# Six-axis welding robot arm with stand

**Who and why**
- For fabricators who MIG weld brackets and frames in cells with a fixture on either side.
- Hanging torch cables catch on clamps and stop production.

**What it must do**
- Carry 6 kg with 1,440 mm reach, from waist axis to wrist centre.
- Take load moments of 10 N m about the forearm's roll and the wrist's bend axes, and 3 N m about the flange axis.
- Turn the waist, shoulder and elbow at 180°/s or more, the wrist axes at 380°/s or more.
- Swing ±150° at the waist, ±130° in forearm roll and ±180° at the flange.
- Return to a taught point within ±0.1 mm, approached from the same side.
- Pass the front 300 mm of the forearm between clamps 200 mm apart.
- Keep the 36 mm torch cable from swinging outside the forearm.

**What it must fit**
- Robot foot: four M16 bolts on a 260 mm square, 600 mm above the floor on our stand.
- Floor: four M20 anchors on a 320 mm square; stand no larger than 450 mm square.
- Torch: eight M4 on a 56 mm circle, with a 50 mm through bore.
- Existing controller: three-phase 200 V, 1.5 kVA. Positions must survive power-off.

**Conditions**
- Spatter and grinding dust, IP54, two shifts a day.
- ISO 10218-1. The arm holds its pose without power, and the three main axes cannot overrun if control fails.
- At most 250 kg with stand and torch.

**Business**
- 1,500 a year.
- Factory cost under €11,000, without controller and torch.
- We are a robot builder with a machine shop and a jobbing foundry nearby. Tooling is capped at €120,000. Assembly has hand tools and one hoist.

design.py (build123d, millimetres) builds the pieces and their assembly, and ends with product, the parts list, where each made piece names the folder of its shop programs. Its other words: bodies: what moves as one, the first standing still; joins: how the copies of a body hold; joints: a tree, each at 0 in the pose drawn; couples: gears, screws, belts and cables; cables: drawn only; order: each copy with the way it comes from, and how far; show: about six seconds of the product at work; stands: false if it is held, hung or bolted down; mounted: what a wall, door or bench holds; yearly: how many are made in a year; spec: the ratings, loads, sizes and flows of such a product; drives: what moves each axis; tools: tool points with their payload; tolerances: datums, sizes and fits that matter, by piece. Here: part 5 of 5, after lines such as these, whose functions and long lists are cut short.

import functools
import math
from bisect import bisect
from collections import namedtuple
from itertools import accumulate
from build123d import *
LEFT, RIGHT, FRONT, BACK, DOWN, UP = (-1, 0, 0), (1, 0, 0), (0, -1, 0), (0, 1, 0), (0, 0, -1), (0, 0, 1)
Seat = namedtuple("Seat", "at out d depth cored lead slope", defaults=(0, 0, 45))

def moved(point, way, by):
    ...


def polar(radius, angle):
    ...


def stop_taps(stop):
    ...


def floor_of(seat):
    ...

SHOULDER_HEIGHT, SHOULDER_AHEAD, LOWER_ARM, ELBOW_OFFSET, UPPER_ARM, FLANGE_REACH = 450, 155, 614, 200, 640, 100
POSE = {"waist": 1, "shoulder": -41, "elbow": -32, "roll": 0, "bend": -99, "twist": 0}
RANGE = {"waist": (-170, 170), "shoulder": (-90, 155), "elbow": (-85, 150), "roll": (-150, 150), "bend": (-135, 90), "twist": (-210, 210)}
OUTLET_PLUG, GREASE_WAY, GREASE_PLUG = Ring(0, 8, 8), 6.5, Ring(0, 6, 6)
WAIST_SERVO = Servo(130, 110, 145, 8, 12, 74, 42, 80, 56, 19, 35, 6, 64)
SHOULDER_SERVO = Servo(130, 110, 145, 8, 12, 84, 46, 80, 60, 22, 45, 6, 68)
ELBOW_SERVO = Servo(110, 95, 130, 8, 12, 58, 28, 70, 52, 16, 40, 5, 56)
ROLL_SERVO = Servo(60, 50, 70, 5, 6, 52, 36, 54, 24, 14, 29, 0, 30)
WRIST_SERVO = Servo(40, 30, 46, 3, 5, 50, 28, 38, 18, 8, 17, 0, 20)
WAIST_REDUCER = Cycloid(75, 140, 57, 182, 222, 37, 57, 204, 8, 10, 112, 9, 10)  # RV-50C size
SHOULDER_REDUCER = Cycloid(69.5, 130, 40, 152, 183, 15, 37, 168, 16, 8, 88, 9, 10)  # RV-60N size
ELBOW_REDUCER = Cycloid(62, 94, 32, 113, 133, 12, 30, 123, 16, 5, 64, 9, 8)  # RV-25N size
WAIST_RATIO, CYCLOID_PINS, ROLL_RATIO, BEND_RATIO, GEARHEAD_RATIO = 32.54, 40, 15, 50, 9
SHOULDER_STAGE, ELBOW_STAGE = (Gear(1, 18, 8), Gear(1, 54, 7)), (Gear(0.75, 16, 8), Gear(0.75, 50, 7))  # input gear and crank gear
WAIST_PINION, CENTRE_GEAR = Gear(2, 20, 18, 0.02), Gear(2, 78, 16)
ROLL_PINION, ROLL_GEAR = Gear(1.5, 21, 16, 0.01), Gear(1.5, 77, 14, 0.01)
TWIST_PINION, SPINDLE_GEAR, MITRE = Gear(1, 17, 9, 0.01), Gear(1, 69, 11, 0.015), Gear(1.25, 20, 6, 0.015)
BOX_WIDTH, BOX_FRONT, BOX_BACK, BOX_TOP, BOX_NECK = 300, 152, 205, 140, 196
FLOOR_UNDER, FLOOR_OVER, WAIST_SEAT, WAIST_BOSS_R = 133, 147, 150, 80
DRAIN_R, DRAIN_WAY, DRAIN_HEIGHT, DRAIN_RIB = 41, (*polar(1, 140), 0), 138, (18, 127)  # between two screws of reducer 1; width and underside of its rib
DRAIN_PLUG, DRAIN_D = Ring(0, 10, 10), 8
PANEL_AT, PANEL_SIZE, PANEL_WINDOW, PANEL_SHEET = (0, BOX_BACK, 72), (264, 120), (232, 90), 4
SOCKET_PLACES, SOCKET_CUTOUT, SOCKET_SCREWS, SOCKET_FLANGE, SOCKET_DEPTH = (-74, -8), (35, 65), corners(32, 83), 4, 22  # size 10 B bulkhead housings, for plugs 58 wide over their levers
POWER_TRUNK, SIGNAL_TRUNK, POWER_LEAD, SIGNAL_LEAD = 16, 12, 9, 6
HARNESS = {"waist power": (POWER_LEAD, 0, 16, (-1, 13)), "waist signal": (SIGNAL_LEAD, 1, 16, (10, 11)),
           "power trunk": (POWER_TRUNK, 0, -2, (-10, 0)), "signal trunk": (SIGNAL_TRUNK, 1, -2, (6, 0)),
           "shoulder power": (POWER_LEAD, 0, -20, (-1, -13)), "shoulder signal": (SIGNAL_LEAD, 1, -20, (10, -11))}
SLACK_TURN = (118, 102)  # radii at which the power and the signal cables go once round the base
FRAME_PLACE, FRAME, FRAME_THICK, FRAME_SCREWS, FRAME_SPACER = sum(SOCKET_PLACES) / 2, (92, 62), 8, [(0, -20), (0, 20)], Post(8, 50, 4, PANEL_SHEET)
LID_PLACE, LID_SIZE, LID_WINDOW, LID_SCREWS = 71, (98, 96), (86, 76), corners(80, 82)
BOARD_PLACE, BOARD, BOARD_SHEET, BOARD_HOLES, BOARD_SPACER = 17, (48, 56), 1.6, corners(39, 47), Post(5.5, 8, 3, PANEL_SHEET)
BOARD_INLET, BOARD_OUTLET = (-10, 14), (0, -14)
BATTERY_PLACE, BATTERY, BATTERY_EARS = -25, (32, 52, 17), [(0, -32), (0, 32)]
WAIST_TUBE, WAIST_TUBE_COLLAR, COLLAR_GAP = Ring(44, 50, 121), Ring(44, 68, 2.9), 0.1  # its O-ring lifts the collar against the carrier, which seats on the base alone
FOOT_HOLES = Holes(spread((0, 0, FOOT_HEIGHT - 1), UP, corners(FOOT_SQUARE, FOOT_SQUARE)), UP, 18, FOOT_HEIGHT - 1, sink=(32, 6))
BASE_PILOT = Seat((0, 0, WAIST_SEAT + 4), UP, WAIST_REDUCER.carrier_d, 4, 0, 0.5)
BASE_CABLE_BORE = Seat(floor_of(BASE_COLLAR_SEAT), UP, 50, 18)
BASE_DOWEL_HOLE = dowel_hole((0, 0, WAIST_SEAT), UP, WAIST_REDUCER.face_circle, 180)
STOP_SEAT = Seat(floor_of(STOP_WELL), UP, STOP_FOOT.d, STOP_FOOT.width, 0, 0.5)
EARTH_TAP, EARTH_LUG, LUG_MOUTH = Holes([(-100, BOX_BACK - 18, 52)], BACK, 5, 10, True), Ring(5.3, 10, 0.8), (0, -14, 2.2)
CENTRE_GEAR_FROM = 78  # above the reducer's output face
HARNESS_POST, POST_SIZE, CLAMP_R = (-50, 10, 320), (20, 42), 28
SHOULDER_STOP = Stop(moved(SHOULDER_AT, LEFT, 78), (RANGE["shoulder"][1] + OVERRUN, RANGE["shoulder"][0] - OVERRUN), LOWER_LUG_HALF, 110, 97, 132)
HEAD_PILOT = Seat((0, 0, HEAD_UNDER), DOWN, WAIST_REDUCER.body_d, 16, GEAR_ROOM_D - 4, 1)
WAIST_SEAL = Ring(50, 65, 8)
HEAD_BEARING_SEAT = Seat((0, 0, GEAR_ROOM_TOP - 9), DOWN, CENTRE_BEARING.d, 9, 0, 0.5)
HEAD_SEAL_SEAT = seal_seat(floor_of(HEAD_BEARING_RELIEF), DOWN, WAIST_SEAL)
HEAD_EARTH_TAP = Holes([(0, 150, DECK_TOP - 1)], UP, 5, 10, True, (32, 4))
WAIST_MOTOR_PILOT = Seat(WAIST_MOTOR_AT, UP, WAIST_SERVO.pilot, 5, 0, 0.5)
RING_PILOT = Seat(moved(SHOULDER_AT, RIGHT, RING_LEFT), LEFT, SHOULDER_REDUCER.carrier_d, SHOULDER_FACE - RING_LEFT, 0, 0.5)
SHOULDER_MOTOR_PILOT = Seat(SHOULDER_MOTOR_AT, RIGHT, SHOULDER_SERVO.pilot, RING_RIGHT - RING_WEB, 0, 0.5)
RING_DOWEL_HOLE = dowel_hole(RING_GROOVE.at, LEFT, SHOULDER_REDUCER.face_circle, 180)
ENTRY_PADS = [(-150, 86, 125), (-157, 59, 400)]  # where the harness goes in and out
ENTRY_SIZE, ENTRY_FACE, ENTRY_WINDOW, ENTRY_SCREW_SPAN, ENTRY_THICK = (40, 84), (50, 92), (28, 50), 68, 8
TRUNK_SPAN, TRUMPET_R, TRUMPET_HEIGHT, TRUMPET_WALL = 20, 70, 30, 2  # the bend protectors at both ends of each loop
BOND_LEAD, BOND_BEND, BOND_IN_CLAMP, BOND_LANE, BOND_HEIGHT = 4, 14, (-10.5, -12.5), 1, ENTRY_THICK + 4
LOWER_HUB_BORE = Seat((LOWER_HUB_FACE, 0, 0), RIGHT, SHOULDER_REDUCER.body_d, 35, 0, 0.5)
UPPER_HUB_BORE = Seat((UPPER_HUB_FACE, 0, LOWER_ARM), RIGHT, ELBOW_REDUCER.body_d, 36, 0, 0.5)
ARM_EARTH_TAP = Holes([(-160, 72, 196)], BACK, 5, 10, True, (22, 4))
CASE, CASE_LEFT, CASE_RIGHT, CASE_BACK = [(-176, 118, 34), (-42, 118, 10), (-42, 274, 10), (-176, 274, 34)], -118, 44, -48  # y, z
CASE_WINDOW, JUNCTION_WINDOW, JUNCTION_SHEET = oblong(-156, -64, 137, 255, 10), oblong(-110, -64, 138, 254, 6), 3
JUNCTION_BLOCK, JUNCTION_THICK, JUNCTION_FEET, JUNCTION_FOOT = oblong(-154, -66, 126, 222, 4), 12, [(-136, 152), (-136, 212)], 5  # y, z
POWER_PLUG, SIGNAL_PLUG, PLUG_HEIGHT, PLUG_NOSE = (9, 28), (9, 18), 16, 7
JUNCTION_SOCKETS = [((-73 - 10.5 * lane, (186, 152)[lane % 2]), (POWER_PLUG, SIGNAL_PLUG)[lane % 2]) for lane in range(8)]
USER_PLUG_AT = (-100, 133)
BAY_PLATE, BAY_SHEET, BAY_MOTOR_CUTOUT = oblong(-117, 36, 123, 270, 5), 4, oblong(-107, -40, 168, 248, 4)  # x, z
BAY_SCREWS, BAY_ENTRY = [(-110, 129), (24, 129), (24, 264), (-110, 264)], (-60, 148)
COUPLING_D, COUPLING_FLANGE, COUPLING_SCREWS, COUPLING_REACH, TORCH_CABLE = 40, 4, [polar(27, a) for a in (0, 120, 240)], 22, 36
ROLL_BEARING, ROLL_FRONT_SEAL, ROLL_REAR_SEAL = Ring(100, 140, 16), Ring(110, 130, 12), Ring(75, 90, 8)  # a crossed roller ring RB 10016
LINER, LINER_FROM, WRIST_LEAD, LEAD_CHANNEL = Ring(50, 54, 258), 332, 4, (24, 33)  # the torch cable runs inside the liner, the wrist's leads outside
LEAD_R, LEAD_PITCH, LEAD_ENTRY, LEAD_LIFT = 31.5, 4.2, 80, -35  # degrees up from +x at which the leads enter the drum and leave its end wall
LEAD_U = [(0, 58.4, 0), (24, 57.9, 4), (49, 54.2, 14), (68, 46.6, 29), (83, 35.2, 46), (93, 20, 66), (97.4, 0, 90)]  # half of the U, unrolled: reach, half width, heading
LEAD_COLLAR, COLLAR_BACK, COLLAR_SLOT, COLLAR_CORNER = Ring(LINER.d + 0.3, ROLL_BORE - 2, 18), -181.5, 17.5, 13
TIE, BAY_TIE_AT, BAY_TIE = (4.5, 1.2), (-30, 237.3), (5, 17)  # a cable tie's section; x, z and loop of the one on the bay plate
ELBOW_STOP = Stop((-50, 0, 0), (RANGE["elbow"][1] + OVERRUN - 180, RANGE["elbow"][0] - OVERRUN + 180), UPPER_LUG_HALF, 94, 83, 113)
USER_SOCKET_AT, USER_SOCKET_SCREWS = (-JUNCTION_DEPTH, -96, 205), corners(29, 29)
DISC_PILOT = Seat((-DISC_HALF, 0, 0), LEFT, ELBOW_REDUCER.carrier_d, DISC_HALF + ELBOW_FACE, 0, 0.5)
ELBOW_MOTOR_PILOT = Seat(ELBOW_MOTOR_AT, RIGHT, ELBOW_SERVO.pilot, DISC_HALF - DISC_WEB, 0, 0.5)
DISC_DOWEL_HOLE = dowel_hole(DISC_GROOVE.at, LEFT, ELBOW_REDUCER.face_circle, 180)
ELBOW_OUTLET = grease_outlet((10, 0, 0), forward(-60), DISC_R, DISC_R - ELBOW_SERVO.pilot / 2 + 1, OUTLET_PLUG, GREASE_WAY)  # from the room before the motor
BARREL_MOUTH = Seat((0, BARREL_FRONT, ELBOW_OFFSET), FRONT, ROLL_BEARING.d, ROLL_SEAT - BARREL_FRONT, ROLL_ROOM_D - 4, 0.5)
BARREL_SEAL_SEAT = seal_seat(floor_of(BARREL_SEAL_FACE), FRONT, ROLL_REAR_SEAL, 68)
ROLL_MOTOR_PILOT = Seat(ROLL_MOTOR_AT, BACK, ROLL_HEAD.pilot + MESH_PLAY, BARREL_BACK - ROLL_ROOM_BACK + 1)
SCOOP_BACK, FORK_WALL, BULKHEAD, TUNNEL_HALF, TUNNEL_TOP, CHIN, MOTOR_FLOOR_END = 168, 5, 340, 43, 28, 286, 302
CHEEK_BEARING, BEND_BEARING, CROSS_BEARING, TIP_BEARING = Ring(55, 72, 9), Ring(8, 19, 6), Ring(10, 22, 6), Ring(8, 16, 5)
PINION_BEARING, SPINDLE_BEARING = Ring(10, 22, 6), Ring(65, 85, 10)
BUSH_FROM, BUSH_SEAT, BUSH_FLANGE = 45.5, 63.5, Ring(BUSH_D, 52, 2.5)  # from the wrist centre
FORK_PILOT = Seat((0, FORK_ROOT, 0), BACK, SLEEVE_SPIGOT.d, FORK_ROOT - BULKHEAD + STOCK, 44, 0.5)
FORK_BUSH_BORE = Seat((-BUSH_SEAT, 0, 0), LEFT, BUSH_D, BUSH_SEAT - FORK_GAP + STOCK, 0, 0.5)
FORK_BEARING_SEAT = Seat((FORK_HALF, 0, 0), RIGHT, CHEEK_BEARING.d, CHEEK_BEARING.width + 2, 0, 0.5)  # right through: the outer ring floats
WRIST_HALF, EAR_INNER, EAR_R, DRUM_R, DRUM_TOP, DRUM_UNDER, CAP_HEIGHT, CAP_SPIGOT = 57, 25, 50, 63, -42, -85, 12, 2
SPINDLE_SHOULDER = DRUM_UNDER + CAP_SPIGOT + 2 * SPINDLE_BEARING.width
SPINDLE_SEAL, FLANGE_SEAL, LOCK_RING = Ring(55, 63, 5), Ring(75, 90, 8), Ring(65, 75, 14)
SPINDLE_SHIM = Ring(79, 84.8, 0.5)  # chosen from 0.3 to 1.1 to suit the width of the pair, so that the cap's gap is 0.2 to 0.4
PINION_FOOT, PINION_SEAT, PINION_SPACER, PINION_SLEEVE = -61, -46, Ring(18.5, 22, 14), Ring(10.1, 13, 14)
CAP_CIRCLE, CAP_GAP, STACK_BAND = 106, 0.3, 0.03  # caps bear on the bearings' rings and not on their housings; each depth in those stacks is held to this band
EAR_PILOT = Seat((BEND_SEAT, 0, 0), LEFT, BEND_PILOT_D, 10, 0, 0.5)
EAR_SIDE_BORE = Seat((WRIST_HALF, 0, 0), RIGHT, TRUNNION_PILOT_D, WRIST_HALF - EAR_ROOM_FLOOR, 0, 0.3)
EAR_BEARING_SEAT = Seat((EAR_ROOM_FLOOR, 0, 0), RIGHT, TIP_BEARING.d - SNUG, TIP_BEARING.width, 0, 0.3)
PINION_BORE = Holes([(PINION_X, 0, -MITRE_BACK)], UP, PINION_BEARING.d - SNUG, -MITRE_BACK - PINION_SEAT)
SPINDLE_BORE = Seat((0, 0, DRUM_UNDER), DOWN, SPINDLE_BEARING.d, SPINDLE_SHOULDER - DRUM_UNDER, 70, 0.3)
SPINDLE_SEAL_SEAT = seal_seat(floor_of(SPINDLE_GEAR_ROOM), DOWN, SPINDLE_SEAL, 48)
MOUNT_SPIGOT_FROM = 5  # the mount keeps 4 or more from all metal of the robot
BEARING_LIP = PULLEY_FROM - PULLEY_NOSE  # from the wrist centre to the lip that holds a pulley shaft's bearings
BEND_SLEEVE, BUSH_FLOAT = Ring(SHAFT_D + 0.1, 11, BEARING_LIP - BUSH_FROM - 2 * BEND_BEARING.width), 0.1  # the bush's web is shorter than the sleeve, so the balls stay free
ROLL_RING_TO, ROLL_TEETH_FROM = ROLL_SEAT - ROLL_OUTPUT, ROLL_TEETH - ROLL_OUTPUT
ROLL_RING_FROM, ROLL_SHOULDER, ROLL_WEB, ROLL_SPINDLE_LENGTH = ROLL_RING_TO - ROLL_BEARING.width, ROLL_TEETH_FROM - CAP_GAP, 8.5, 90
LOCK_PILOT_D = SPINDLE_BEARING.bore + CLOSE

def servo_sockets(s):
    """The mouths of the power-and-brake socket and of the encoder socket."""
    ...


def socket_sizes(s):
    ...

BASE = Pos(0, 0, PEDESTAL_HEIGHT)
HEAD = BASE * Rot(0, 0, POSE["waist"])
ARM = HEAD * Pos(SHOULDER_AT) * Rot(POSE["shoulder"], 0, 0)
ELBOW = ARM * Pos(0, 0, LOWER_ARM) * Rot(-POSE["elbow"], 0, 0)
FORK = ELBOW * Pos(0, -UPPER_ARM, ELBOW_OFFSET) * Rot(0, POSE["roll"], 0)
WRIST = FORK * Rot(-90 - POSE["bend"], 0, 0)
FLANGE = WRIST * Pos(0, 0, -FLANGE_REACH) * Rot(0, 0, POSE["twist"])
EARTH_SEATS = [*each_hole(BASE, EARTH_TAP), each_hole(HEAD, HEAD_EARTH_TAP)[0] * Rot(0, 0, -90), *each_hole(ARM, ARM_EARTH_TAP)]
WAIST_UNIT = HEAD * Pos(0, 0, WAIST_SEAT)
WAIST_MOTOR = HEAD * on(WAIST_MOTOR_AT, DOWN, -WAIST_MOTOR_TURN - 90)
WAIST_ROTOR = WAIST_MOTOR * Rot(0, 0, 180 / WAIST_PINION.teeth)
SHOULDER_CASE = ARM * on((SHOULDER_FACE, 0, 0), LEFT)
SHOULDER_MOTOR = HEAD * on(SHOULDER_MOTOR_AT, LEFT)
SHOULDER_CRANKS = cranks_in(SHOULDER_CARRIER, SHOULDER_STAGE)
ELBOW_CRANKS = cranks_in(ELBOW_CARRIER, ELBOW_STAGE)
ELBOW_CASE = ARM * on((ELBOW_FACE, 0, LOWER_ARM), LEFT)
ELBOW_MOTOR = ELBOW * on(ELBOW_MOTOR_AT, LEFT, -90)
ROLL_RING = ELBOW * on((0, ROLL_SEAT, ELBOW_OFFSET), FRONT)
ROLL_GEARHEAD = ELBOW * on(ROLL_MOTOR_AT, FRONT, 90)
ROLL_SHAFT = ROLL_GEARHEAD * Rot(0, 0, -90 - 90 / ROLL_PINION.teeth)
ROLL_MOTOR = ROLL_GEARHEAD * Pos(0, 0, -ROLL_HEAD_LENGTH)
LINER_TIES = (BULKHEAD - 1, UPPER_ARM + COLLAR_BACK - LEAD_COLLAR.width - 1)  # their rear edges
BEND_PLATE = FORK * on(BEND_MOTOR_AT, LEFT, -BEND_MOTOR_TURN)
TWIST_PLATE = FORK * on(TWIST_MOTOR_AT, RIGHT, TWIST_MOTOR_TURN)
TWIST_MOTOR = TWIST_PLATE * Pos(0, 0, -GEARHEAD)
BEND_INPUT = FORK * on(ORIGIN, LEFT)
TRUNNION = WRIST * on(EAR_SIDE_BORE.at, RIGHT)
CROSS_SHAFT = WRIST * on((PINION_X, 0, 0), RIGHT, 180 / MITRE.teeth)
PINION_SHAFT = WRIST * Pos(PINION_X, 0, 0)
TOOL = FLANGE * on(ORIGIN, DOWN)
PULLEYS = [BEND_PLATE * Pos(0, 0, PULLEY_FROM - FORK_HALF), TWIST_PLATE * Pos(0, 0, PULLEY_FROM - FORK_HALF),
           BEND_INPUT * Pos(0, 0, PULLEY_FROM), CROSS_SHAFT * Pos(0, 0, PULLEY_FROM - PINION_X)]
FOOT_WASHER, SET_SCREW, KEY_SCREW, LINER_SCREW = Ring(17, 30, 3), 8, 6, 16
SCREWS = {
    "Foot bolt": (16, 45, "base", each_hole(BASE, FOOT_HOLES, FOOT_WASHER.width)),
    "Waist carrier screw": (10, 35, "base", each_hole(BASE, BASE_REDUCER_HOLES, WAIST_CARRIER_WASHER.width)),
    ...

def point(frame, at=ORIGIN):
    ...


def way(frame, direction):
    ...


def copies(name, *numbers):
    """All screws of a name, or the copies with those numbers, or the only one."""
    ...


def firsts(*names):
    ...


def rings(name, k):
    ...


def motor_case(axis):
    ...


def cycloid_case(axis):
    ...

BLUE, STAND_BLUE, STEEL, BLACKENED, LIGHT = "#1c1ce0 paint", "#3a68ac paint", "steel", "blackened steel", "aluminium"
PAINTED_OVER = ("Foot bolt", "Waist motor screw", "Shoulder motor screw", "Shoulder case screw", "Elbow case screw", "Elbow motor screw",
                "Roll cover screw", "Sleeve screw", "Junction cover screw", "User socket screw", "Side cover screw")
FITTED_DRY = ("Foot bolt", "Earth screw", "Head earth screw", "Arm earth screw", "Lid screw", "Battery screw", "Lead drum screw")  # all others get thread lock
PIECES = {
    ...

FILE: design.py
    **{name: {"bought": f"ISO4026 M{plug.d}x{plug.width}, thread sealant", "finish": BLUE} for name, plug in (("Grease plug", GREASE_PLUG), ("Grease outlet plug", OUTLET_PLUG), ("Grease drain plug", DRAIN_PLUG))},
    "Collar set screw": {"bought": f"ISO4026 M4x{SET_SCREW}"},
    "Pulley set screw": {"bought": f"ISO4026 M4x{KEY_SCREW}, thread lock"}, "Spacer set screw": {"bought": "ISO4026 M3x3, thread lock"},
    **{name: {"bought": f"ISO4762 M{d}x{length}" + ", thread lock" * (name not in FITTED_DRY), **({"finish": BLUE} if name in PAINTED_OVER else {})} for name, (d, length, *_) in SCREWS.items()},
}

JUNCTION_PLUGS = copies("Junction power plug", 1, 2, 3, 4) + copies("Junction signal plug", 1, 2, 3, 4, 5)
BODIES = {
    "base": firsts("Floor plate", "Base"),
    "turning head": [*firsts("Turning head", "Waist lip seal", "Waist case O-ring", "Centre bearing outer ring", "Harness clamp", "Shoulder O-ring", "Shoulder reducer carrier"),
                     "Link dowel-2", "Earth lug-2", *cycloid_case("Waist"), *motor_case("Waist"), *motor_case("Shoulder"),
                     *copies("Main motor O-ring", 1, 2), "Grease nipple-1", "Grease plug-5", "Grease outlet plug-1", *copies("Shoulder buffer", 1, 2)],
    "lower arm": [*firsts("Lower arm", "Shoulder case O-ring", "Elbow case O-ring"), "Earth lug-3", *cycloid_case("Shoulder"), *cycloid_case("Elbow"),
                  *copies("Cable entry", 1, 2), *copies("Grease nipple", 2, 3)],
    "elbow housing": [*firsts("Elbow housing", "Elbow reducer carrier", "Elbow motor O-ring", "Roll bearing outer ring", "Roll cover", "Roll front lip seal", "Roll lip seal", "Roll gearhead case",
                              "Roll jack screw", "Roll motor O-ring", "Bay plate", "Bay cable tie", "Feeder connector", "Junction plate", "Junction connector block", "Junction cover", "User socket"),
                      *firsts("Elbow O-ring", "Lead drum"), "Cable entry-3", "Link dowel-3", *copies("Elbow carrier washer", *range(1, 10)), *JUNCTION_PLUGS,
                      "Grease nipple-4", "Grease plug-6", "Grease outlet plug-2", *copies("Elbow buffer", 1, 2), *motor_case("Elbow"), *motor_case("Roll")],
    "upper arm": [*firsts("Upper arm", "Roll spindle", "Roll bearing inner ring", "Roll gear", "Roll sleeve", "Torch liner", "Liner set screw", "Lead collar", "Collar set screw", "Bend side cover", "Twist side cover",
                          "Twist gearhead case", "Bend belt", "Twist belt", "Bend bush", "Bend reducer output", "Cheek bearing outer ring"),
                  *copies("Link dowel", 4, 5), *copies("Liner cable tie", 1, 2), *copies("Gasket washer", *range(1, 17)),
                  *copies("Cover gasket", 1, 2), *copies("Motor plate", 1, 2), *copies("Shaft bearing outer ring", 1, 2), *motor_case("Bend"), *motor_case("Twist")],
    "wrist": [*firsts("Wrist body", "Bend reducer case", "Bend crossed roller bearing", "Trunnion", "Cheek bearing inner ring", "Cross bearing outer ring", "Tip bearing outer ring",
                      "Pinion spacer", "Spacer set screw", "Bore plug", "Spindle lip seal", "Spindle shim", "Bearing cap", "Flange lip seal"),
              *copies("Ear plug", 1, 2), *copies("Grease plug", 1, 2, 3, 4), *copies("Pinion bearing outer ring", 1, 2), *copies("Spindle bearing outer ring", 1, 2)],
    "flange": [*firsts("Flange spindle", "Spindle O-ring", "Lock ring", "Flange dowel", "Torch adapter", "Mount dowel", "Torch mount", "Torch neck", "Contact tip", "Gas nozzle"),
               *copies("Spindle bearing inner ring", 1, 2)],
    "centre gear": firsts("Waist centre gear", "Centre bearing inner ring"),
    "waist rotor": firsts("Waist motor rotor", "Waist key", "Waist pinion", "Waist pinion washer"),
    "shoulder rotor": firsts("Shoulder motor rotor", "Shoulder key", "Shoulder input gear"),
    "elbow rotor": firsts("Elbow motor rotor", "Elbow key", "Elbow input gear"),
    **{f"{axis.lower()} crank {k}": copies(f"{axis} reducer crank", k) for axis in ("Shoulder", "Elbow") for k in (1, 2)},
    "roll rotor": firsts("Roll motor rotor"),
    "roll gearhead": firsts("Roll gearhead output", "Roll key", "Roll pinion", "Roll pinion washer"),
    "bend rotor": firsts("Bend motor rotor", "Motor pulley", "Pulley key", "Pulley set screw"),
    "bend input": [*firsts("Bend shaft", "Bend sleeve", "Bend wave generator", "End washer", "Wrist pulley", "Pulley washer", "Pulley end screw"), "Wrist key-3", "Pulley key-3",
                   *copies("Shaft bearing inner ring", 1, 2)],
    "twist rotor": firsts("Twist motor rotor"),
    "twist gearhead": ["Twist gearhead output-1", "Motor pulley-2", "Pulley key-2", "Pulley set screw-2"],
    "cross shaft": [*firsts("Cross shaft", "Cross bearing inner ring", "Tip bearing inner ring"), "Mitre gear-2", "Wrist key-2", "Mitre shim-2",
                    "Wrist pulley-2", "Pulley key-4", "Pulley washer-2", "Pulley end screw-2"],
    "pinion shaft": [*firsts("Pinion shaft", "Pinion sleeve", "Mitre gear", "Wrist key", "Mitre shim"), "End washer-2", *copies("Pinion bearing inner ring", 1, 2)],
}
for screw_name, (_, _, screw_body, _) in SCREWS.items():
    BODIES[screw_body] += copies(screw_name)


def hinge(name, parent, frame, axis, moves=None):
    span = {"range": [end - POSE[name] for end in RANGE[name]]} if name in RANGE else {}
    return {"name": name, "type": "hinge", "on": parent, "moves": moves or name, "at": point(frame), "axis": way(frame, axis), **span}


# The ranges are the controller's. Axes 1 to 3 meet their buffers 2 to 3 degrees further on.
JOINTS = [
    hinge("waist", "base", WAIST_UNIT * Pos(0, 0, WAIST_REDUCER.length / 2), UP, "turning head"),
    hinge("shoulder", "turning head", SHOULDER_CASE * Pos(0, 0, SHOULDER_REDUCER.length / 2), DOWN, "lower arm"),
    hinge("elbow", "lower arm", ELBOW_CASE * Pos(0, 0, ELBOW_REDUCER.length / 2), UP, "elbow housing"),
    hinge("roll", "elbow housing", ROLL_RING * Pos(0, 0, ROLL_BEARING.width / 2), DOWN, "upper arm"),
    hinge("bend", "upper arm", WRIST, LEFT, "wrist"),
    hinge("twist", "wrist", WRIST * Pos(0, 0, SPINDLE_SHOULDER - SPINDLE_BEARING.width), UP, "flange"),
    hinge("centre gear", "turning head", WAIST_UNIT * Pos(0, 0, CENTRE_GEAR_FROM), UP),
    hinge("waist rotor", "turning head", WAIST_MOTOR, DOWN),
    *[hinge(f"shoulder crank {k}", "turning head", place * Pos(0, 0, 32), DOWN) for k, place in enumerate(SHOULDER_CRANKS, 1)],
    *[hinge(f"elbow crank {k}", "elbow housing", place * Pos(0, 0, 32), UP) for k, place in enumerate(ELBOW_CRANKS, 1)],
    hinge("shoulder rotor", "turning head", SHOULDER_MOTOR, DOWN),
    hinge("elbow rotor", "elbow housing", ELBOW_MOTOR, UP),
    hinge("roll gearhead", "elbow housing", ROLL_GEARHEAD, DOWN),
    hinge("roll rotor", "elbow housing", ROLL_MOTOR, DOWN),
    hinge("bend input", "upper arm", PULLEYS[2], UP),
    hinge("bend rotor", "upper arm", BEND_PLATE, UP),
    hinge("pinion shaft", "wrist", PINION_SHAFT * Pos(0, 0, PINION_SEAT), UP),
    hinge("cross shaft", "wrist", TRUNNION, UP),
    hinge("twist gearhead", "upper arm", TWIST_PLATE, UP),
    hinge("twist rotor", "upper arm", TWIST_MOTOR, UP),
]

COUPLES = [
    {"follows": "centre gear", "drive": "waist", "ratio": -WAIST_RATIO, "between": firsts("Waist centre gear", "Waist reducer carrier"), "unit": True},
    {"follows": "waist rotor", "drive": "centre gear", "ratio": -CENTRE_GEAR.teeth / WAIST_PINION.teeth, "between": firsts("Waist pinion", "Waist centre gear")},
    *[{"follows": f"shoulder crank {k}", "drive": "shoulder", "ratio": CYCLOID_PINS, "between": [f"Shoulder reducer crank-{k}", "Shoulder reducer case-1"], "unit": True} for k in (1, 2)],
    {"follows": "shoulder rotor", "drive": "shoulder crank 1", "ratio": -SHOULDER_STAGE[1].teeth / SHOULDER_STAGE[0].teeth, "between": firsts("Shoulder input gear", "Shoulder reducer crank")},
    *[{"follows": f"elbow crank {k}", "drive": "elbow", "ratio": -CYCLOID_PINS, "between": [f"Elbow reducer crank-{k}", "Elbow reducer carrier-1"], "unit": True} for k in (1, 2)],
    {"follows": "elbow rotor", "drive": "elbow crank 1", "ratio": -ELBOW_STAGE[1].teeth / ELBOW_STAGE[0].teeth, "between": firsts("Elbow input gear", "Elbow reducer crank")},
    {"follows": "roll gearhead", "drive": "roll", "ratio": -ROLL_GEAR.teeth / ROLL_PINION.teeth, "between": firsts("Roll pinion", "Roll gear")},
    {"follows": "roll rotor", "drive": "roll gearhead", "ratio": ROLL_RATIO, "between": firsts("Roll motor rotor", "Roll gearhead output"), "unit": True},
    {"follows": "bend input", "drive": "bend", "ratio": BEND_RATIO + 1, "between": firsts("Bend wave generator", "Bend reducer case"), "unit": True},
    {"follows": "bend rotor", "drive": "bend input", "between": firsts("Motor pulley", "Wrist pulley"), "belt": "Bend belt-1"},
    {"follows": "pinion shaft", "drive": "twist", "ratio": -SPINDLE_GEAR.teeth / TWIST_PINION.teeth, "between": firsts("Pinion shaft", "Flange spindle")},
    {"follows": "cross shaft", "drive": "pinion shaft", "ratio": 1, "between": copies("Mitre gear", 2, 1)},
    {"follows": "twist gearhead", "drive": "cross shaft", "between": ["Motor pulley-2", "Wrist pulley-2"], "belt": "Twist belt-1"},
    {"follows": "twist rotor", "drive": "twist gearhead", "ratio": GEARHEAD_RATIO, "between": firsts("Twist motor rotor", "Twist gearhead output"), "unit": True},
]

JOINS = [
    [*firsts("Floor plate", "Pedestal pipe"), "weld"], [*firsts("Top plate", "Pedestal pipe"), "weld"],  # MIG fillets all round
    # Seals and end caps are 0.3 tighter when free, drawn as fitted
    *[[*firsts(inner, outer), "press"] for inner, outer in (
        ("Waist lip seal", "Turning head"), ("Roll lip seal", "Elbow housing"), ("Roll front lip seal", "Roll cover"), ("Spindle lip seal", "Wrist body"), ("Flange lip seal", "Bearing cap"),
        ("Bore plug", "Wrist body"), ("Waist stop pin", "Base"), ("Waist stop pin", "Waist buffer"), ("Waist centre gear", "Centre bearing inner ring"), ("Trunnion", "Cheek bearing inner ring"),
        ("Cross bearing outer ring", "Trunnion"), ("Cross shaft", "Cross bearing inner ring"), ("Tip bearing outer ring", "Wrist body"))],
    *[[f"{inner}-{k}", "Wrist body-1", "press"] for inner in ("Ear plug", "Pinion bearing outer ring") for k in (1, 2)],
    *[["Flange spindle-1", f"Spindle bearing inner ring-{k}", "press"] for k in (1, 2)], *[[f"Foot dowel-{k}", "Top plate-1", "press"] for k in (1, 2)],
    *[[f"Link dowel-{k}", f"{link}-1", "press"] for k, link in enumerate(("Base", "Turning head", "Elbow housing", "Roll spindle", "Roll sleeve"), 1)],
    *[[f"Liner cable tie-{k}", "Torch liner-1", "tie"] for k in (1, 2)], [*firsts("Bay cable tie", "Bay plate"), "tie"],
]

FRAMES = {"base": BASE, "turning head": HEAD, "lower arm": ARM, "elbow housing": ELBOW, "upper arm": FORK, "wrist": WRIST, "flange": FLANGE}


def via(body, *stations):
    """Stations (point, heading) of a cable, in a link's own coordinates."""
    return [[body, point(FRAMES[body], at), way(FRAMES[body], Vector(heading).normalized())] for at, heading in stations]


def plugged(body, motor, s, k, heading=LEFT):
    """A lead's end on a motor's power plug (0) or encoder plug (1): straight in, or angled and from the side."""
    mouth, radius = servo_sockets(s)[k], socket_sizes(s)[k] / 2
    return [[body, point(motor, mouth if heading == LEFT else moved(moved(mouth, LEFT, s.face // 12), heading, -radius)), way(motor, heading)]]


def cable(d, *runs, finish="black rubber"):
    return {"d": d, "finish": finish, "through": [station for run in runs for station in run]}


SOCKET_BACK, LID_BACK, JUNCTION_FACE = BOX_BACK + PANEL_SHEET - SOCKET_DEPTH, BOX_BACK + PANEL_SHEET, CASE_LEFT - JUNCTION_SHEET
PLUG_LEAD_X = JUNCTION_FACE - JUNCTION_THICK - PLUG_HEIGHT / 2


def on_board(u, v):
    return LID_PLACE + BOARD_PLACE + u, LID_BACK - BOARD_SPACER.height - BOARD_SHEET, PANEL_AT[2] + v


def up_the_waist(name, *runs, rise=0):
    """From its socket through the frame, loosely round the base, and through the guide tube to the clamp: a metre is free, so axis 1 twists it less than 180 degrees a metre."""
    d, socket, height, (u, v) = HARNESS[name]
    x, z, r = SOCKET_PLACES[socket], PANEL_AT[2] + height, SLACK_TURN[socket]
    round_base = [((*polar(r, a), z), (*polar(1, a + 90), 0)) for a in (128, 180, 240, 300, 360)[1 - socket:]]
    return cable(d, via("base", ((x, SOCKET_BACK, z), FRONT), ((x, BOX_BACK - FRAME_SPACER.height - FRAME_THICK, z), FRONT), *round_base,
                        ((44, r - 6, z), LEFT), ((u, max(v + 56, 56), z), FRONT), ((u, v, FLOOR_UNDER), UP)),
                 via("turning head", ((u, v, HARNESS_POST[2]), UP), ((u, v, HARNESS_POST[2] + FRAME_THICK + rise), UP)), *runs)


def trunk(name, side, *loop):
    """Loose continuous-flex cores and pairs, 4 across at most, in a corrugated conduit that carries them. Its loops, about 620 long at the shoulder and 680 at the elbow,
    lie between bend protectors and keep a radius of 75 through both whole ranges."""
    (x0, y0, z0), (x1, y1, z1), (x, z), lane = *ENTRY_PADS, BAY_ENTRY, side * TRUNK_SPAN / 2
    return up_the_waist(name, via("turning head", *loop),
                        via("lower arm", ((x0, y0 + ENTRY_THICK, z0 + lane), FRONT), ((x0, y0 - 8, z0 + lane), FRONT), ((x0, y0 - 68 + lane, z0 + 60), UP),
                            ((x1, y1 - 68 + lane, z1 - 60), UP), ((x1, y1 - 8, z1 - lane), BACK), ((x1, y1 + ENTRY_THICK, z1 - lane), BACK),
                            ((lane - 80, 200, LOWER_ARM), (0.15, 0, 1))),
                        via("elbow housing", ((x + lane, CASE_BACK + BAY_SHEET + ENTRY_THICK, z), FRONT), ((x + lane, CASE_BACK, z), FRONT),
                            ((JUNCTION_FACE, -101, z + 9 + side * 9), LEFT)))


def from_junction(lane, y, z):
    """A lead's start: up from its plug, and over the block through the window."""
    (u, v), (_, length) = JUNCTION_SOCKETS[lane]
    across = [((PLUG_LEAD_X + 4, y - 16, z - 2), BACK)] if y - u > 28 else []
    return via("elbow housing", ((PLUG_LEAD_X, u, v + length / 2), UP), ((PLUG_LEAD_X, u, z - 26), UP), *across, ((CASE_LEFT + 2, y, z), RIGHT))


def wrist_lead(k, out, back, height, plug):
    """From the junction block past the tie on the bay plate into the lead drum, through the U and the collar's slot, and between two ties through the sleeve.
    Its loop over the wrist motors, from x = `out` to x = `back`, lets a motor be plugged outside its cheek."""
    aside, middle = (1.5 - k) * LEAD_PITCH, (CASE_BACK + COLLAR_BACK) / 2
    leg, on_liner = LEAD_U[0][1] + aside, math.sqrt((LINER.d + WRIST_LEAD) ** 2 / 4 - aside ** 2)
    corner = math.degrees(math.acos((COLLAR_SLOT / 2 + COLLAR_CORNER) / LEAD_R))

    def in_drum(angle, side, half=leg, heading=0):
        """side: 1 on the leg that stands still, -1 on the leg that turns."""
        (x, z), (ahead, across) = polar(LEAD_R, angle), polar(1, heading)
        u, v = polar(side * ahead, angle - 90)
        at = (x, middle + side * half, z)
        return via("elbow housing", (moved(at, UP, ELBOW_OFFSET), (u, -across, v))) if side > 0 else via("upper arm", (moved(at, BACK, UPPER_ARM), (u, -across, v)))

    def in_u(side, reach, half, heading):
        wider, further = polar(aside, heading)
        return in_drum(LEAD_LIFT - math.degrees((reach + further) / LEAD_R), side, half + wider, heading)

    entry, z = polar(1, LEAD_ENTRY - 90), 235.5 + 4.5 * k
    return cable(WRIST_LEAD, from_junction(4 + k, -104, z),
                 via("elbow housing", ((-88 - 2 * aside, -104, z), RIGHT), ((-64 - 1.5 * aside, -82, BAY_TIE_AT[1] + 3), BACK), ((BAY_TIE_AT[0], middle + leg, BAY_TIE_AT[1]), (entry[0], 0, entry[1]))),
                 *(in_drum(LEAD_ENTRY + (LEAD_LIFT - LEAD_ENTRY) * n / 3, 1) for n in range(3)), *(in_u(1, *row) for row in LEAD_U), *(in_u(-1, *row) for row in LEAD_U[-2::-1]),
                 in_drum((LEAD_LIFT + corner) / 2, -1), in_drum(corner, -1),
                 via("upper arm", ((aside, UPPER_ARM + COLLAR_BACK - COLLAR_CORNER, on_liner), FRONT), ((aside, LINER_TIES[0] - TIE[0], on_liner), FRONT),
                     ((aside, 312, 58), UP), ((aside, 280, height), FRONT), ((out, 205, height), FRONT), (((out + back) / 2, 187, height), (back - out, 0, 0)), ((back, 205, height), BACK)), plug)


def earthed(body, k, heading):
    return [[body, point(EARTH_SEATS[k], LUG_MOUTH), way(EARTH_SEATS[k], heading)]]


def bonding_lead(*loop):
    """The lower arm's earth, a continuous-flex core. It shares the trunks' loop, clamps and bend protectors, so its tails to both lugs lie still."""
    (x, y, z), (_, head_y, head_z), (arm_x, arm_y, arm_z) = ENTRY_PADS[0], *HEAD_EARTH_TAP.points, *ARM_EARTH_TAP.points
    reach, lift = BOND_BEND - LUG_MOUTH[1], LUG_MOUTH[2]
    wall, height, lane = x - POWER_TRUNK / 2, y + BOND_HEIGHT, z + BOND_LANE
    return cable(BOND_LEAD, earthed("turning head", 1, FRONT),
                 via("turning head", ((-reach, head_y - BOND_BEND, head_z + 5), FRONT), ((-20, 40, head_z + 20), (0.1, -1, 0.2)), ((-26, 0, head_z + 32), (0, -1, 0.6)),
                     ((*BOND_IN_CLAMP, HARNESS_POST[2]), UP), ((*BOND_IN_CLAMP, HARNESS_POST[2] + FRAME_THICK), UP), *loop),
                 via("lower arm", ((wall + BOND_BEND, height + BOND_BEND, lane), FRONT), ((wall, height, lane), LEFT), ((wall - BOND_LEAD, height, lane), LEFT),
                     ((wall - BOND_LEAD - BOND_BEND, height, lane + BOND_BEND), UP), ((arm_x, arm_y + lift + 2 * BOND_BEND, arm_z + reach - BOND_BEND), UP),
                     ((arm_x, arm_y + lift + BOND_BEND, arm_z + reach), FRONT)),
                 earthed("lower arm", 2, BACK), finish="green plastic")


CABLES = [
    up_the_waist("waist power", via("turning head", ((-12, 52, 378), (-0.2, 1, 0))), plugged("turning head", WAIST_MOTOR, WAIST_SERVO, 0, (0, 0.8, 0.6)), rise=10),
    up_the_waist("waist signal", via("turning head", ((34, 56, 404), (0.2, 1, 0.3))), plugged("turning head", WAIST_MOTOR, WAIST_SERVO, 1, BACK), rise=10),
    up_the_waist("shoulder power", plugged("turning head", SHOULDER_MOTOR, SHOULDER_SERVO, 0, FRONT), rise=10),

    up_the_waist("shoulder signal", via("turning head", ((90, -52, 380), (1, -0.6, 0.1))), plugged("turning head", SHOULDER_MOTOR, SHOULDER_SERVO, 1, FRONT), rise=14),
    trunk("power trunk", -1, ((-6, 78, 406), (0.15, 1, 0)), ((18, 170, 402), BACK), ((-54, 242, 400), LEFT), ((-126, 160, 404), (-0.1, -1, 0.1))),
    trunk("signal trunk", 1, ((10, 78, 406), (0.15, 1, 0)), ((34, 172, 406), BACK), ((-50, 252, 414), LEFT), ((-130, 164, 422), (-0.1, -1, 0.1))),
    cable(7, from_junction(0, -72, 249), via("elbow housing", ((36, -66, 250), RIGHT), ((76, -40, 170), (0, 0.4, -1))), plugged("elbow housing", ELBOW_MOTOR, ELBOW_SERVO, 0)),
    cable(5, from_junction(1, -81, 250), via("elbow housing", ((36, -78, 251), RIGHT), ((116, -26, 160), (0.6, 0.4, -1))), plugged("elbow housing", ELBOW_MOTOR, ELBOW_SERVO, 1)),
    *[cable(d, from_junction(2 + k, y, z), via("elbow housing", ((-88, -60, z), BACK), *past), plugged("elbow housing", ROLL_MOTOR, ROLL_SERVO, k, DOWN))
      for k, (d, y, z, *past) in enumerate(((6, -88, 235), (5, -96, 242, ((-88, 8, 240), BACK))))],
    wrist_lead(0, 30, -6, 95, plugged("upper arm", TWIST_MOTOR, WRIST_SERVO, 0, BACK)),
    wrist_lead(1, 55, 19, 89, plugged("upper arm", BEND_PLATE, WRIST_SERVO, 1, BACK)),
    wrist_lead(2, -56, -22, 95, plugged("upper arm", BEND_PLATE, WRIST_SERVO, 0, BACK)),
    wrist_lead(3, -13, -49, 89, plugged("upper arm", TWIST_MOTOR, WRIST_SERVO, 1, BACK)),
    # The user socket's lead; its loop lets the cover come away far enough to unplug it.
    cable(4, via("elbow housing", ((PLUG_LEAD_X, USER_PLUG_AT[0] - SIGNAL_PLUG[1] / 2, USER_PLUG_AT[1]), FRONT), ((-153, -134, 138), (-0.4, -0.7, 0.6)), ((-156, -145, 172), UP),
                 ((-158, -122, USER_SOCKET_AT[2]), BACK), ((-158, USER_SOCKET_AT[1] - 12.5, USER_SOCKET_AT[2]), BACK))),
    cable(3, via("base", ((LID_PLACE + BATTERY_PLACE, LID_BACK - BATTERY[2], 94), FRONT), ((LID_PLACE - 8, 176, 90), RIGHT), (on_board(*BOARD_INLET), BACK))),
    cable(3, via("base", (on_board(*BOARD_OUTLET), FRONT), ((72, 164, 62), FRONT), ((46, 128, 76), LEFT), ((22, 156, 92), BACK),
                 ((SOCKET_PLACES[1] + 10, SOCKET_BACK, 98), BACK))),  # long enough to take the lid off
    cable(4, via("base", ((SOCKET_PLACES[0] - 10, SOCKET_BACK, 98), FRONT), ((-98, 168, 93), (-1, 0, -0.4)), ((-115, 168, 88), LEFT), ((-133, 174, 106), UP), ((-116, 182, 123), RIGHT)),
          earthed("base", 0, BACK), finish="green plastic"),  # protective earth
    bonding_lead(((3, 78, 417), (0.15, 1, 0)), ((25, 171, 414), BACK), ((-52, 240, 414), LEFT), ((-118, 162, 417), (-0.1, -1, 0.1))),
    # The torch cable; its bow in the fork is the slack for axis 5. It is drawn at the size of its sleeve: the lead, hose and liner that bend inside it are 12 across at most
    cable(TORCH_CABLE, via("elbow housing", ((0, CASE_BACK + BAY_SHEET - COUPLING_REACH, ELBOW_OFFSET), FRONT)),
          via("upper arm", ((0, LINER_FROM, 0), FRONT), ((-18, SCOOP_BACK + 32, -8), (0, -1, 0.15)), ((0, 60, 29), FRONT)),
          via("wrist", ((0, 0, -32), DOWN)), via("flange", ((0, 0, -MOUNT_SPIGOT_FROM), DOWN)), finish="light grey plastic"),
]


def put(what, frame=None, direction=UP, travel=60):
    step = {"put": ([what] if what[0] == "@" else copies(what)) if isinstance(what, str) else what}
    return {**step, "from": way(frame, direction), "travel": travel} if frame else step


def group(name, *steps_of_it):
    return {"group": name, "steps": list(steps_of_it)}


def pads(axis, frame, stop):
    return [put(copies(f"{axis} buffer", k), frame, tap.out, 40) for k, tap in enumerate(stop_taps(stop), 1)]


def tied(name, *numbers):
    return {"put": copies(name, *numbers), "in_place": "tied"}


def cycloid_group(axis):
    return group(f"{axis.lower()} reducer", put([*cycloid_case(axis), f"{axis} reducer carrier-1", *copies(f"{axis} reducer crank", 1, 2)]), put(f"{axis} case O-ring", ARM, LEFT))


def motor_group(axis, rotor, *on_shaft, head=()):
    return group(f"{axis.lower()} motor", put([*motor_case(axis), *firsts(f"{axis} motor rotor", *head)]), put(f"{axis} key", rotor, RIGHT, 20), *[put(name, rotor, UP, 110) for name in on_shaft])


def pulley_key(k):
    return {"put": copies("Pulley key", k), "path": [way(PULLEYS[k - 1], (2.5, 0, 0)), way(PULLEYS[k - 1], (0, 0, 40))]}


def wrist_motor_group(axis, k, plate, *more):
    return group(f"{axis.lower()} motor", put(copies("Motor plate", k)), put([*motor_case(axis), *firsts(f"{axis} motor rotor", *more)], plate, DOWN),
                 put(copies("Wrist motor screw")[4 * k - 4:4 * k], plate, DOWN, 140),
                 pulley_key(k), put(copies("Motor pulley", k), plate), put(copies("Pulley set screw", k), plate, RIGHT, 30))


# The harness is drawn in before the cable entries, the clamp and the frame close round it; that and the greasing have no step
ORDER = [
    put("Floor plate"), put("Pedestal pipe", BASE), put("Top plate", BASE), put(copies("Foot dowel", 1, 2), BASE),
    # The centre gear comes loose with its reducer. It stands on the end of its sleeve while the upper bearing is pressed on by the inner ring.
    group("centre gear", put("Waist centre gear"), put(rings("Centre", 1), HEAD)),
    group("waist reducer", put([*cycloid_case("Waist"), "Waist reducer carrier-1"]), put("Waist case O-ring", HEAD)),
    # The head lies upside down. As the reducer comes down, the centre gear is turned into mesh through the motor's opening.
    group("turning head", put("Turning head"), put("Waist lip seal", HEAD, DOWN), put("@centre gear", HEAD, DOWN), put("@waist reducer", HEAD, DOWN), put("Waist case screw", HEAD, DOWN, 80)),
    group("waist", put("Base"), put("Link dowel", BASE), put("Waist O-ring", BASE), put("Collar O-ring", BASE), put("Waist guide tube", BASE), put("Waist stop pin", BASE), put("Waist buffer", BASE),
          put("Grease drain plug", BASE, DRAIN_WAY, 30), put("@turning head", BASE, UP, 130), put(copies("Waist carrier washer", *range(1, 10)), BASE, DOWN, 150), put("Waist carrier screw", BASE, DOWN, 180)),
    put("@waist", BASE),
    # The deck overhangs the two rear bolts: axis 1 is turned aside to tighten them.
    *[{"put": copies(name, k), "path": [[0, 0, 52], [x, 0, 0]]} for k, (x, _, _) in enumerate(FOOT_HOLES.points, 1) for name in ("Foot washer", "Foot bolt")],
    put(["Grease nipple-1", "Grease plug-5", "Grease outlet plug-1"], HEAD), put("Main motor O-ring", HEAD),
    motor_group("Waist", WAIST_ROTOR, "Waist pinion", "Waist pinion washer", "Waist pinion screw"), put("@waist motor", HEAD, UP, 120), put("Waist motor screw", HEAD, UP, 180),
    cycloid_group("Shoulder"), cycloid_group("Elbow"),
    group("lower arm", put("Lower arm"), put("@shoulder reducer", ARM, RIGHT), put("Shoulder case screw", ARM, RIGHT),
          put("@elbow reducer", ARM, RIGHT), put("Elbow case screw", ARM, RIGHT), put(copies("Grease nipple", 2, 3), ARM, LEFT)),
    *pads("Shoulder", HEAD, SHOULDER_STOP), put(["Link dowel-2"], HEAD, LEFT), put("Shoulder O-ring", HEAD, LEFT), put("@lower arm", HEAD, LEFT), put("Shoulder carrier screw", HEAD, RIGHT, 70),
    put(["Main motor O-ring-2"], HEAD, RIGHT), motor_group("Shoulder", SHOULDER_MOTOR, "Shoulder input gear", "Shoulder input screw"),
    put("@shoulder motor", HEAD, RIGHT, 130), put("Shoulder motor screw", HEAD, RIGHT, 180),
    group("roll spindle", put("Roll spindle"), put(rings("Roll", 1), ELBOW, BACK, 80), put("Roll gear", ELBOW, BACK), put("Roll gear screw", ELBOW, BACK), put(["Link dowel-4"], ELBOW, FRONT)),
    group("roll cover", put("Roll cover"), put("Roll front lip seal", ELBOW, BACK)),  # it goes on in plain view, over a fitting cone on the spindle's face
    motor_group("Roll", ROLL_SHAFT, "Roll pinion", "Roll pinion washer", "Roll pinion screw", head=("Roll gearhead case", "Roll gearhead output")),
    group("elbow", put("Elbow housing"), put("Roll lip seal", ELBOW, FRONT, 80), put("@roll spindle", ELBOW, FRONT, 80), put("@roll cover", ELBOW, FRONT), put("Roll cover screw", ELBOW, FRONT),
          put("Roll motor O-ring", ELBOW, BACK, 80), put("@roll motor", ELBOW, BACK, 120), put("Roll jack screw", ELBOW, LEFT), put("Roll motor screw", ELBOW, BACK, 210),
          *pads("Elbow", ELBOW, ELBOW_STOP), put(["Grease nipple-4"], ELBOW), put(["Grease plug-6"], ELBOW, RIGHT), put(["Grease outlet plug-2"], ELBOW, ELBOW_OUTLET[0].out),
          put(["Elbow O-ring-1", "Link dowel-3"], ELBOW, LEFT)),
    put("@elbow", ELBOW, RIGHT), put(copies("Elbow carrier washer", *range(1, 10)), ELBOW, RIGHT), put("Elbow carrier screw", ELBOW, RIGHT, 80), put("Elbow motor O-ring", ELBOW, RIGHT),
    motor_group("Elbow", ELBOW_MOTOR, "Elbow input gear", "Elbow input screw"), put("@elbow motor", ELBOW, RIGHT, 130), put("Elbow motor screw", ELBOW, RIGHT, 140),
    put("Roll sleeve", FORK, FRONT), put("Sleeve screw", FORK, FRONT, 100), put(["Link dowel-5"], FORK, FRONT), put("Upper arm", FORK, FRONT), put("Fork screw", FORK, FRONT, 220),
    group("liner", put("Torch liner"), put("Lead collar", FORK, FRONT, 150), put("Collar set screw", FORK, DOWN, 30), tied("Liner cable tie", 2)),
    put("@liner", FORK, BACK, 280), put("Liner set screw", FORK, DOWN, 40), tied("Liner cable tie", 1),
    group("pinion shaft", put("Pinion shaft"), put(rings("Pinion", 1), WRIST), put(firsts("Pinion spacer", "Pinion sleeve"), WRIST), put(rings("Pinion", 2), WRIST),
          put("Mitre shim", WRIST), put("Wrist key", WRIST, RIGHT, 20)),
    group("spindle", put("Flange spindle"), put(rings("Spindle", 1), WRIST, DOWN), put(rings("Spindle", 2), WRIST, DOWN),
          put("Spindle O-ring", WRIST, DOWN), put("Lock ring", WRIST, DOWN), put("Flange dowel", WRIST, DOWN)),
    group("bearing cap", put("Bearing cap"), put("Flange lip seal", WRIST, DOWN)),
    # The wrist body is warmed to 80 C, so that its bearings drop in; the first mitre gear follows through the trunnion's opening.
    group("wrist", put("Wrist body"), put(rings("Tip", 1), WRIST, RIGHT), put("@pinion shaft", WRIST, UP, 120), put("Spacer set screw", WRIST, RIGHT),
          {"put": ["Mitre gear-1"], "path": [way(WRIST, (0, 0, 9)), way(WRIST, (40, 0, 0))]}, put(["End washer-2"], WRIST, UP, 70), put("Mitre screw", WRIST, UP, 80),
          put("Bore plug", WRIST), put(copies("Grease plug", 1, 2), WRIST, FRONT), put(copies("Grease plug", 3, 4), WRIST, BACK), put("Spindle lip seal", WRIST, DOWN),
          put("@spindle", WRIST, DOWN), put("Spindle shim", WRIST, DOWN), put("@bearing cap", WRIST, DOWN), put("Bearing cap screw", WRIST, DOWN),
          put(firsts("Bend reducer case", "Bend crossed roller bearing", "Bend reducer output", "Bend wave generator"), WRIST, LEFT), put("Bend case screw", WRIST, LEFT)),
    group("bend input", put("Bend shaft"), put(["Wrist key-3"], BEND_INPUT, RIGHT, 20), put(rings("Shaft", 1), FORK, LEFT), put("Bend sleeve", FORK, LEFT),
          put("Bend bush", FORK, LEFT), put(rings("Shaft", 2), FORK, LEFT)),
    put("@wrist", FORK, FRONT, 130), put("@bend input", FORK, LEFT), put("Bend output screw", FORK, LEFT),
    {"put": ["End washer-1"], "path": [way(WRIST, (30, 0, 0)), way(WRIST, (0, -70, 0))]}, put("Generator screw", FORK, RIGHT, 120),
    *[{"put": copies("Ear plug", k), "path": [way(WRIST, (side * 15, 0, 0)), way(WRIST, (0, -70, 0))]} for k, side in ((1, 1), (2, -1))],
    group("cross shaft", put("Cross shaft"), put(["Wrist key-2"], CROSS_SHAFT, RIGHT, 20), put(["Mitre gear-2"], FORK, RIGHT), put(["Mitre shim-2"], FORK, RIGHT)),
    group("trunnion", put("Trunnion"), put(rings("Cheek", 1), FORK, LEFT), put(rings("Cross", 1), FORK, LEFT), put("@cross shaft", FORK, LEFT)),
    put("@trunnion", FORK, RIGHT), put("Trunnion screw", FORK, RIGHT),
    wrist_motor_group("Bend", 1, BEND_PLATE), wrist_motor_group("Twist", 2, TWIST_PLATE, "Twist gearhead case", "Twist gearhead output"),
    *[step for k, axis, side in ((1, "Bend", LEFT), (2, "Twist", RIGHT)) for step in (
        put(f"@{axis.lower()} motor", FORK, side, 140), pulley_key(k + 2), put(f"{axis} belt", FORK, side), put(copies("Wrist pulley", k), FORK, side),
        put(copies("Pulley washer", k), FORK, side), put(copies("Pulley end screw", k), FORK, side), put(copies("Motor plate screw")[4 * k - 4:4 * k], FORK, side),
        put(copies("Cover gasket", k), FORK, side), put(copies("Gasket washer", *range(8 * k - 7, 8 * k + 1)), FORK, side),
        put(f"{axis} side cover", FORK, side), put(copies("Side cover screw")[8 * k - 8:8 * k], FORK, side))],
    group("junction", put("Junction plate"), put(["Junction connector block-1", *JUNCTION_PLUGS], ELBOW, LEFT), put("Junction block screw", ELBOW, LEFT)),
    put("@junction", ELBOW, LEFT), put("Junction plate screw", ELBOW, LEFT),
    group("junction cover", put("Junction cover"), put("User socket", ELBOW, LEFT), put("User socket screw", ELBOW, LEFT)),
    put("@junction cover", ELBOW, LEFT), put("Junction cover screw", ELBOW, LEFT),
    put("Lead drum", ELBOW, BACK, 200), put("Bay plate", ELBOW, BACK, 140), put("Bay plate screw", ELBOW, BACK), put("Lead drum screw", ELBOW, BACK),
    tied("Bay cable tie"), put("Feeder connector", ELBOW, BACK), put("Coupling screw", ELBOW, BACK),
    put(["Cable entry-3"], ELBOW, BACK), put("Bay entry screw", ELBOW, BACK), put(copies("Cable entry", 1, 2), ARM, BACK), put("Arm entry screw", ARM, BACK),
    put("Harness clamp", HEAD), put("Harness clamp screw", HEAD),
    put(["Earth lug-2"], HEAD), put("Head earth screw", HEAD), put(["Earth lug-3"], ARM, BACK), put("Arm earth screw", ARM, BACK),
    group("connector panel", put("Connector panel"), put(firsts("Power socket", "Signal socket"), BASE, BACK), put("Socket screw", BASE, BACK),
          put(copies("Frame spacer", 1, 2), BASE, FRONT), put("Harness frame", BASE, FRONT), put("Frame screw", BASE, FRONT)),
    put("Earth lug", BASE, BACK), put("Earth screw", BASE, BACK), put("@connector panel", BASE, BACK, 110), put("Panel screw", BASE, BACK),
    group("battery lid", put("Battery lid"), put(copies("Board spacer", 1, 2, 3, 4), BASE, FRONT), put("Backup board", BASE, FRONT), put("Board screw", BASE, FRONT),
          put("Backup battery", BASE, FRONT), put("Battery screw", BASE, FRONT)),
    put("@battery lid", BASE, BACK), put("Lid screw", BASE, BACK),
    put("Torch adapter", TOOL), put("Adapter screw", TOOL), put("Mount dowel", TOOL), put(firsts("Torch mount", "Torch neck", "Contact tip", "Gas nozzle"), TOOL), put("Torch mount screw", TOOL),
]


def bored(feature, size="H7", position=0.05):
    """A seat or a hole: its band, and the zone that its axis lies in, unless it is the datum."""
    at = feature.at if isinstance(feature, Seat) else feature.points[0]
    return {"at": moved(at, feature.out, -0.6 * feature.depth), "d": feature.d, "size": size, "ra": 1.6, **({"position": position} if position else {})}


def track(seal, z):
    """Where a lip seal runs: DIN 3760 asks for h11, plunge ground."""
    return {"at": (seal.bore / 2, 0, z), "size": "h11", "ra": 0.4}


def level(at):
    """A face of a clamped stack, from the piece's datum face."""
    return {"at": at, "place": STACK_BAND}


def held(*features, datum=None):
    return {"general": "ISO 2768-mK", **({"datums": [datum]} if datum else {}), "features": list(features)}


TOLERANCES = {
    "Base": held(bored(BASE_PILOT, position=None), bored(BASE_DOWEL_HOLE, position=0.03), bored(STOP_SEAT, position=0.3), level(moved(BASE_CABLE_BORE.at, RIGHT, 32)), datum=(66, 0, WAIST_SEAT)),
    "Waist guide tube": held(track(WAIST_SEAL, 104), level((28, 0, 0)), datum=(30, 0, WAIST_TUBE_COLLAR.width)),
    "Turning head": held(bored(HEAD_PILOT, position=None), bored(HEAD_BEARING_SEAT), bored(HEAD_SEAL_SEAT, "H8"), bored(WAIST_MOTOR_PILOT, position=0.06), bored(RING_PILOT), bored(RING_DOWEL_HOLE),
                         bored(SHOULDER_MOTOR_PILOT)),
    "Lower arm": held(bored(LOWER_HUB_BORE, position=None), bored(UPPER_HUB_BORE, position=0.1)),
    "Elbow housing": held(bored(DISC_PILOT), bored(DISC_DOWEL_HOLE), bored(ELBOW_MOTOR_PILOT), bored(BARREL_MOUTH, position=None), bored(BARREL_SEAL_SEAT, "H8"), bored(ROLL_MOTOR_PILOT, "H9", 0.1),
                          level(moved(floor_of(BARREL_MOUTH), UP, 66)), datum=moved(BARREL_MOUTH.at, UP, 76)),
    "Roll cover": held(bored(Seat((0, 0, 0), DOWN, ROLL_FRONT_SEAL.d, ROLL_FRONT_SEAL.width), "H8"), level((76, 0, CAP_GAP)), datum=(67.5, 0, -CAP_SPIGOT)),
    "Roll spindle": held(track(ROLL_REAR_SEAL, 80), level((39, 0, ROLL_SHOULDER)), datum=(52.5, 0, ROLL_RING_FROM)),
    "Roll gear": held(level((39.5, 0, ROLL_TEETH_FROM)), datum=(52.5, 0, ROLL_RING_TO)),
    "Upper arm": held(bored(FORK_BUSH_BORE), bored(FORK_BEARING_SEAT), bored(FORK_PILOT, position=0.1)),
    "Bend bush": held(level((9, 0, BEARING_LIP - BEND_BEARING.width - BUSH_FLOAT)), datum=(9, 0, BUSH_FROM + BEND_BEARING.width)),
    "Bend sleeve": held(level((4.8, 0, BEND_SLEEVE.width)), datum=(4.8, 0, 0)),
    "Wrist body": held(bored(EAR_PILOT), bored(EAR_SIDE_BORE), bored(EAR_BEARING_SEAT, "JS6"), bored(SPINDLE_BORE, "JS6", 0.02), bored(SPINDLE_SEAL_SEAT, "H8"), bored(PINION_BORE, "JS6", 0.02),
                       level((-41, 0, SPINDLE_SHOULDER)), datum=(-50, 0, DRUM_UNDER)),
    "Bearing cap": held(bored(Seat((0, 0, CAP_HEIGHT), UP, FLANGE_SEAL.d, FLANGE_SEAL.width), "H8"), level((50, 0, CAP_GAP)), datum=(41, 0, SPINDLE_SHIM.width - CAP_SPIGOT)),
    "Flange spindle": held(track(SPINDLE_SEAL, 51)),
    "Lock ring": held(bored(Seat((0, 0, LOCK_RING.width), UP, LOCK_PILOT_D, 5), position=None), {**track(FLANGE_SEAL, 8), "position": 0.02}),
}


def drive(axis, rated, peak, speed, **more):
    return {"joint": axis.lower(), "by": firsts(f"{axis} motor stator", f"{axis} motor rotor"), "rated": rated, "peak": peak, "speed": speed, "brake": True, **more}


def move(seconds, *angles):
    return {"move": {name: angle - POSE[name] for name, angle in zip(POSE, angles)}, "seconds": seconds}


product = {
    "name": "Six-axis industrial robot arm for arc welding, 1440 mm reach, on a pedestal",
    "yearly": 1500,
    "pieces": PIECES,
    "bodies": BODIES,
    "joins": JOINS,
    "joints": JOINTS,
    "couples": COUPLES,
    # The reducers set the torques of axes 1 to 3 and 5, the motor those of axis 4, the belt and mitre gears those of axis 6.
    # At the top speeds the six motors turn at 4870, 4000, 4790, 3940, 4570 and 4790 rpm.
    "drives": [drive("Waist", 490, 1225, 230), drive("Shoulder", 600, 1500, 200), drive("Elbow", 245, 612, 230),
               drive("Roll", 28, 80, 430), drive("Bend", 17, 39, 430), drive("Twist", 6, 12, 630, **{"with": "bend"})],
    "tools": [{"on": "Flange spindle-1", "at": point(FLANGE), "payload_kg": 6}],
    # Rails, all from the controller's cabinet: motor phases 200 V (peak 24, 27, 14, 5.8, 3.2 and 2.8 A for axes 1 to 6) from six servo amplifiers, brakes 24 V 2.5 A from
    # the brake relays, and earth, through the power socket; encoders 5 V 1 A and collision switch 24 V 0.1 A through the signal socket; encoder backup 3.6 V 0.3 mA
    # from the battery through the backup board. Motors 1 and 2 have a power-and-brake cable and an encoder cable each. The power trunk and the signal trunk feed the
    # junction block, and it the two leads of each of motors 3 to 6 and the user socket. The torch cable carries 350 A, gas, wire and the collision switch's pair.
    # The stop buttons, on the cabinet and the pendant, open the amplifiers' contactors and drop the brakes. Breaker and fuses are in the cabinet, and the battery has its own.
    # The base has its own earth screw; each power lead has an earth core, which earths its motor and, through the bare seat, the link that carries it.
    # The lower arm carries no motor and has a bonding lead to the turning head, which is clamped and looped with the trunks.
    "cables": CABLES,
    "order": ORDER,
    "show": [move(1.3, -42, 38, -2, 25, -40, -30), move(1.4, -24, 42, 6, 25, -44, -10), move(0.8, 10, 5, -5, 0, -70, 0),
             move(0.9, 42, 40, 0, -45, -45, 110), move(1.6, 36, 40, 0, 45, -45, -110), move(1.2, *POSE.values())],
    "tolerances": TOLERANCES,
    "stands": False,
    "mounted": ["Floor plate-1"],
    "spec": {"grams": 214000, "volts": 200, "watts": 1500, "ip": 54, "mates": [["Base-1", "holes 260"], ["Flange spindle-1", "PCD 56"]]},
}
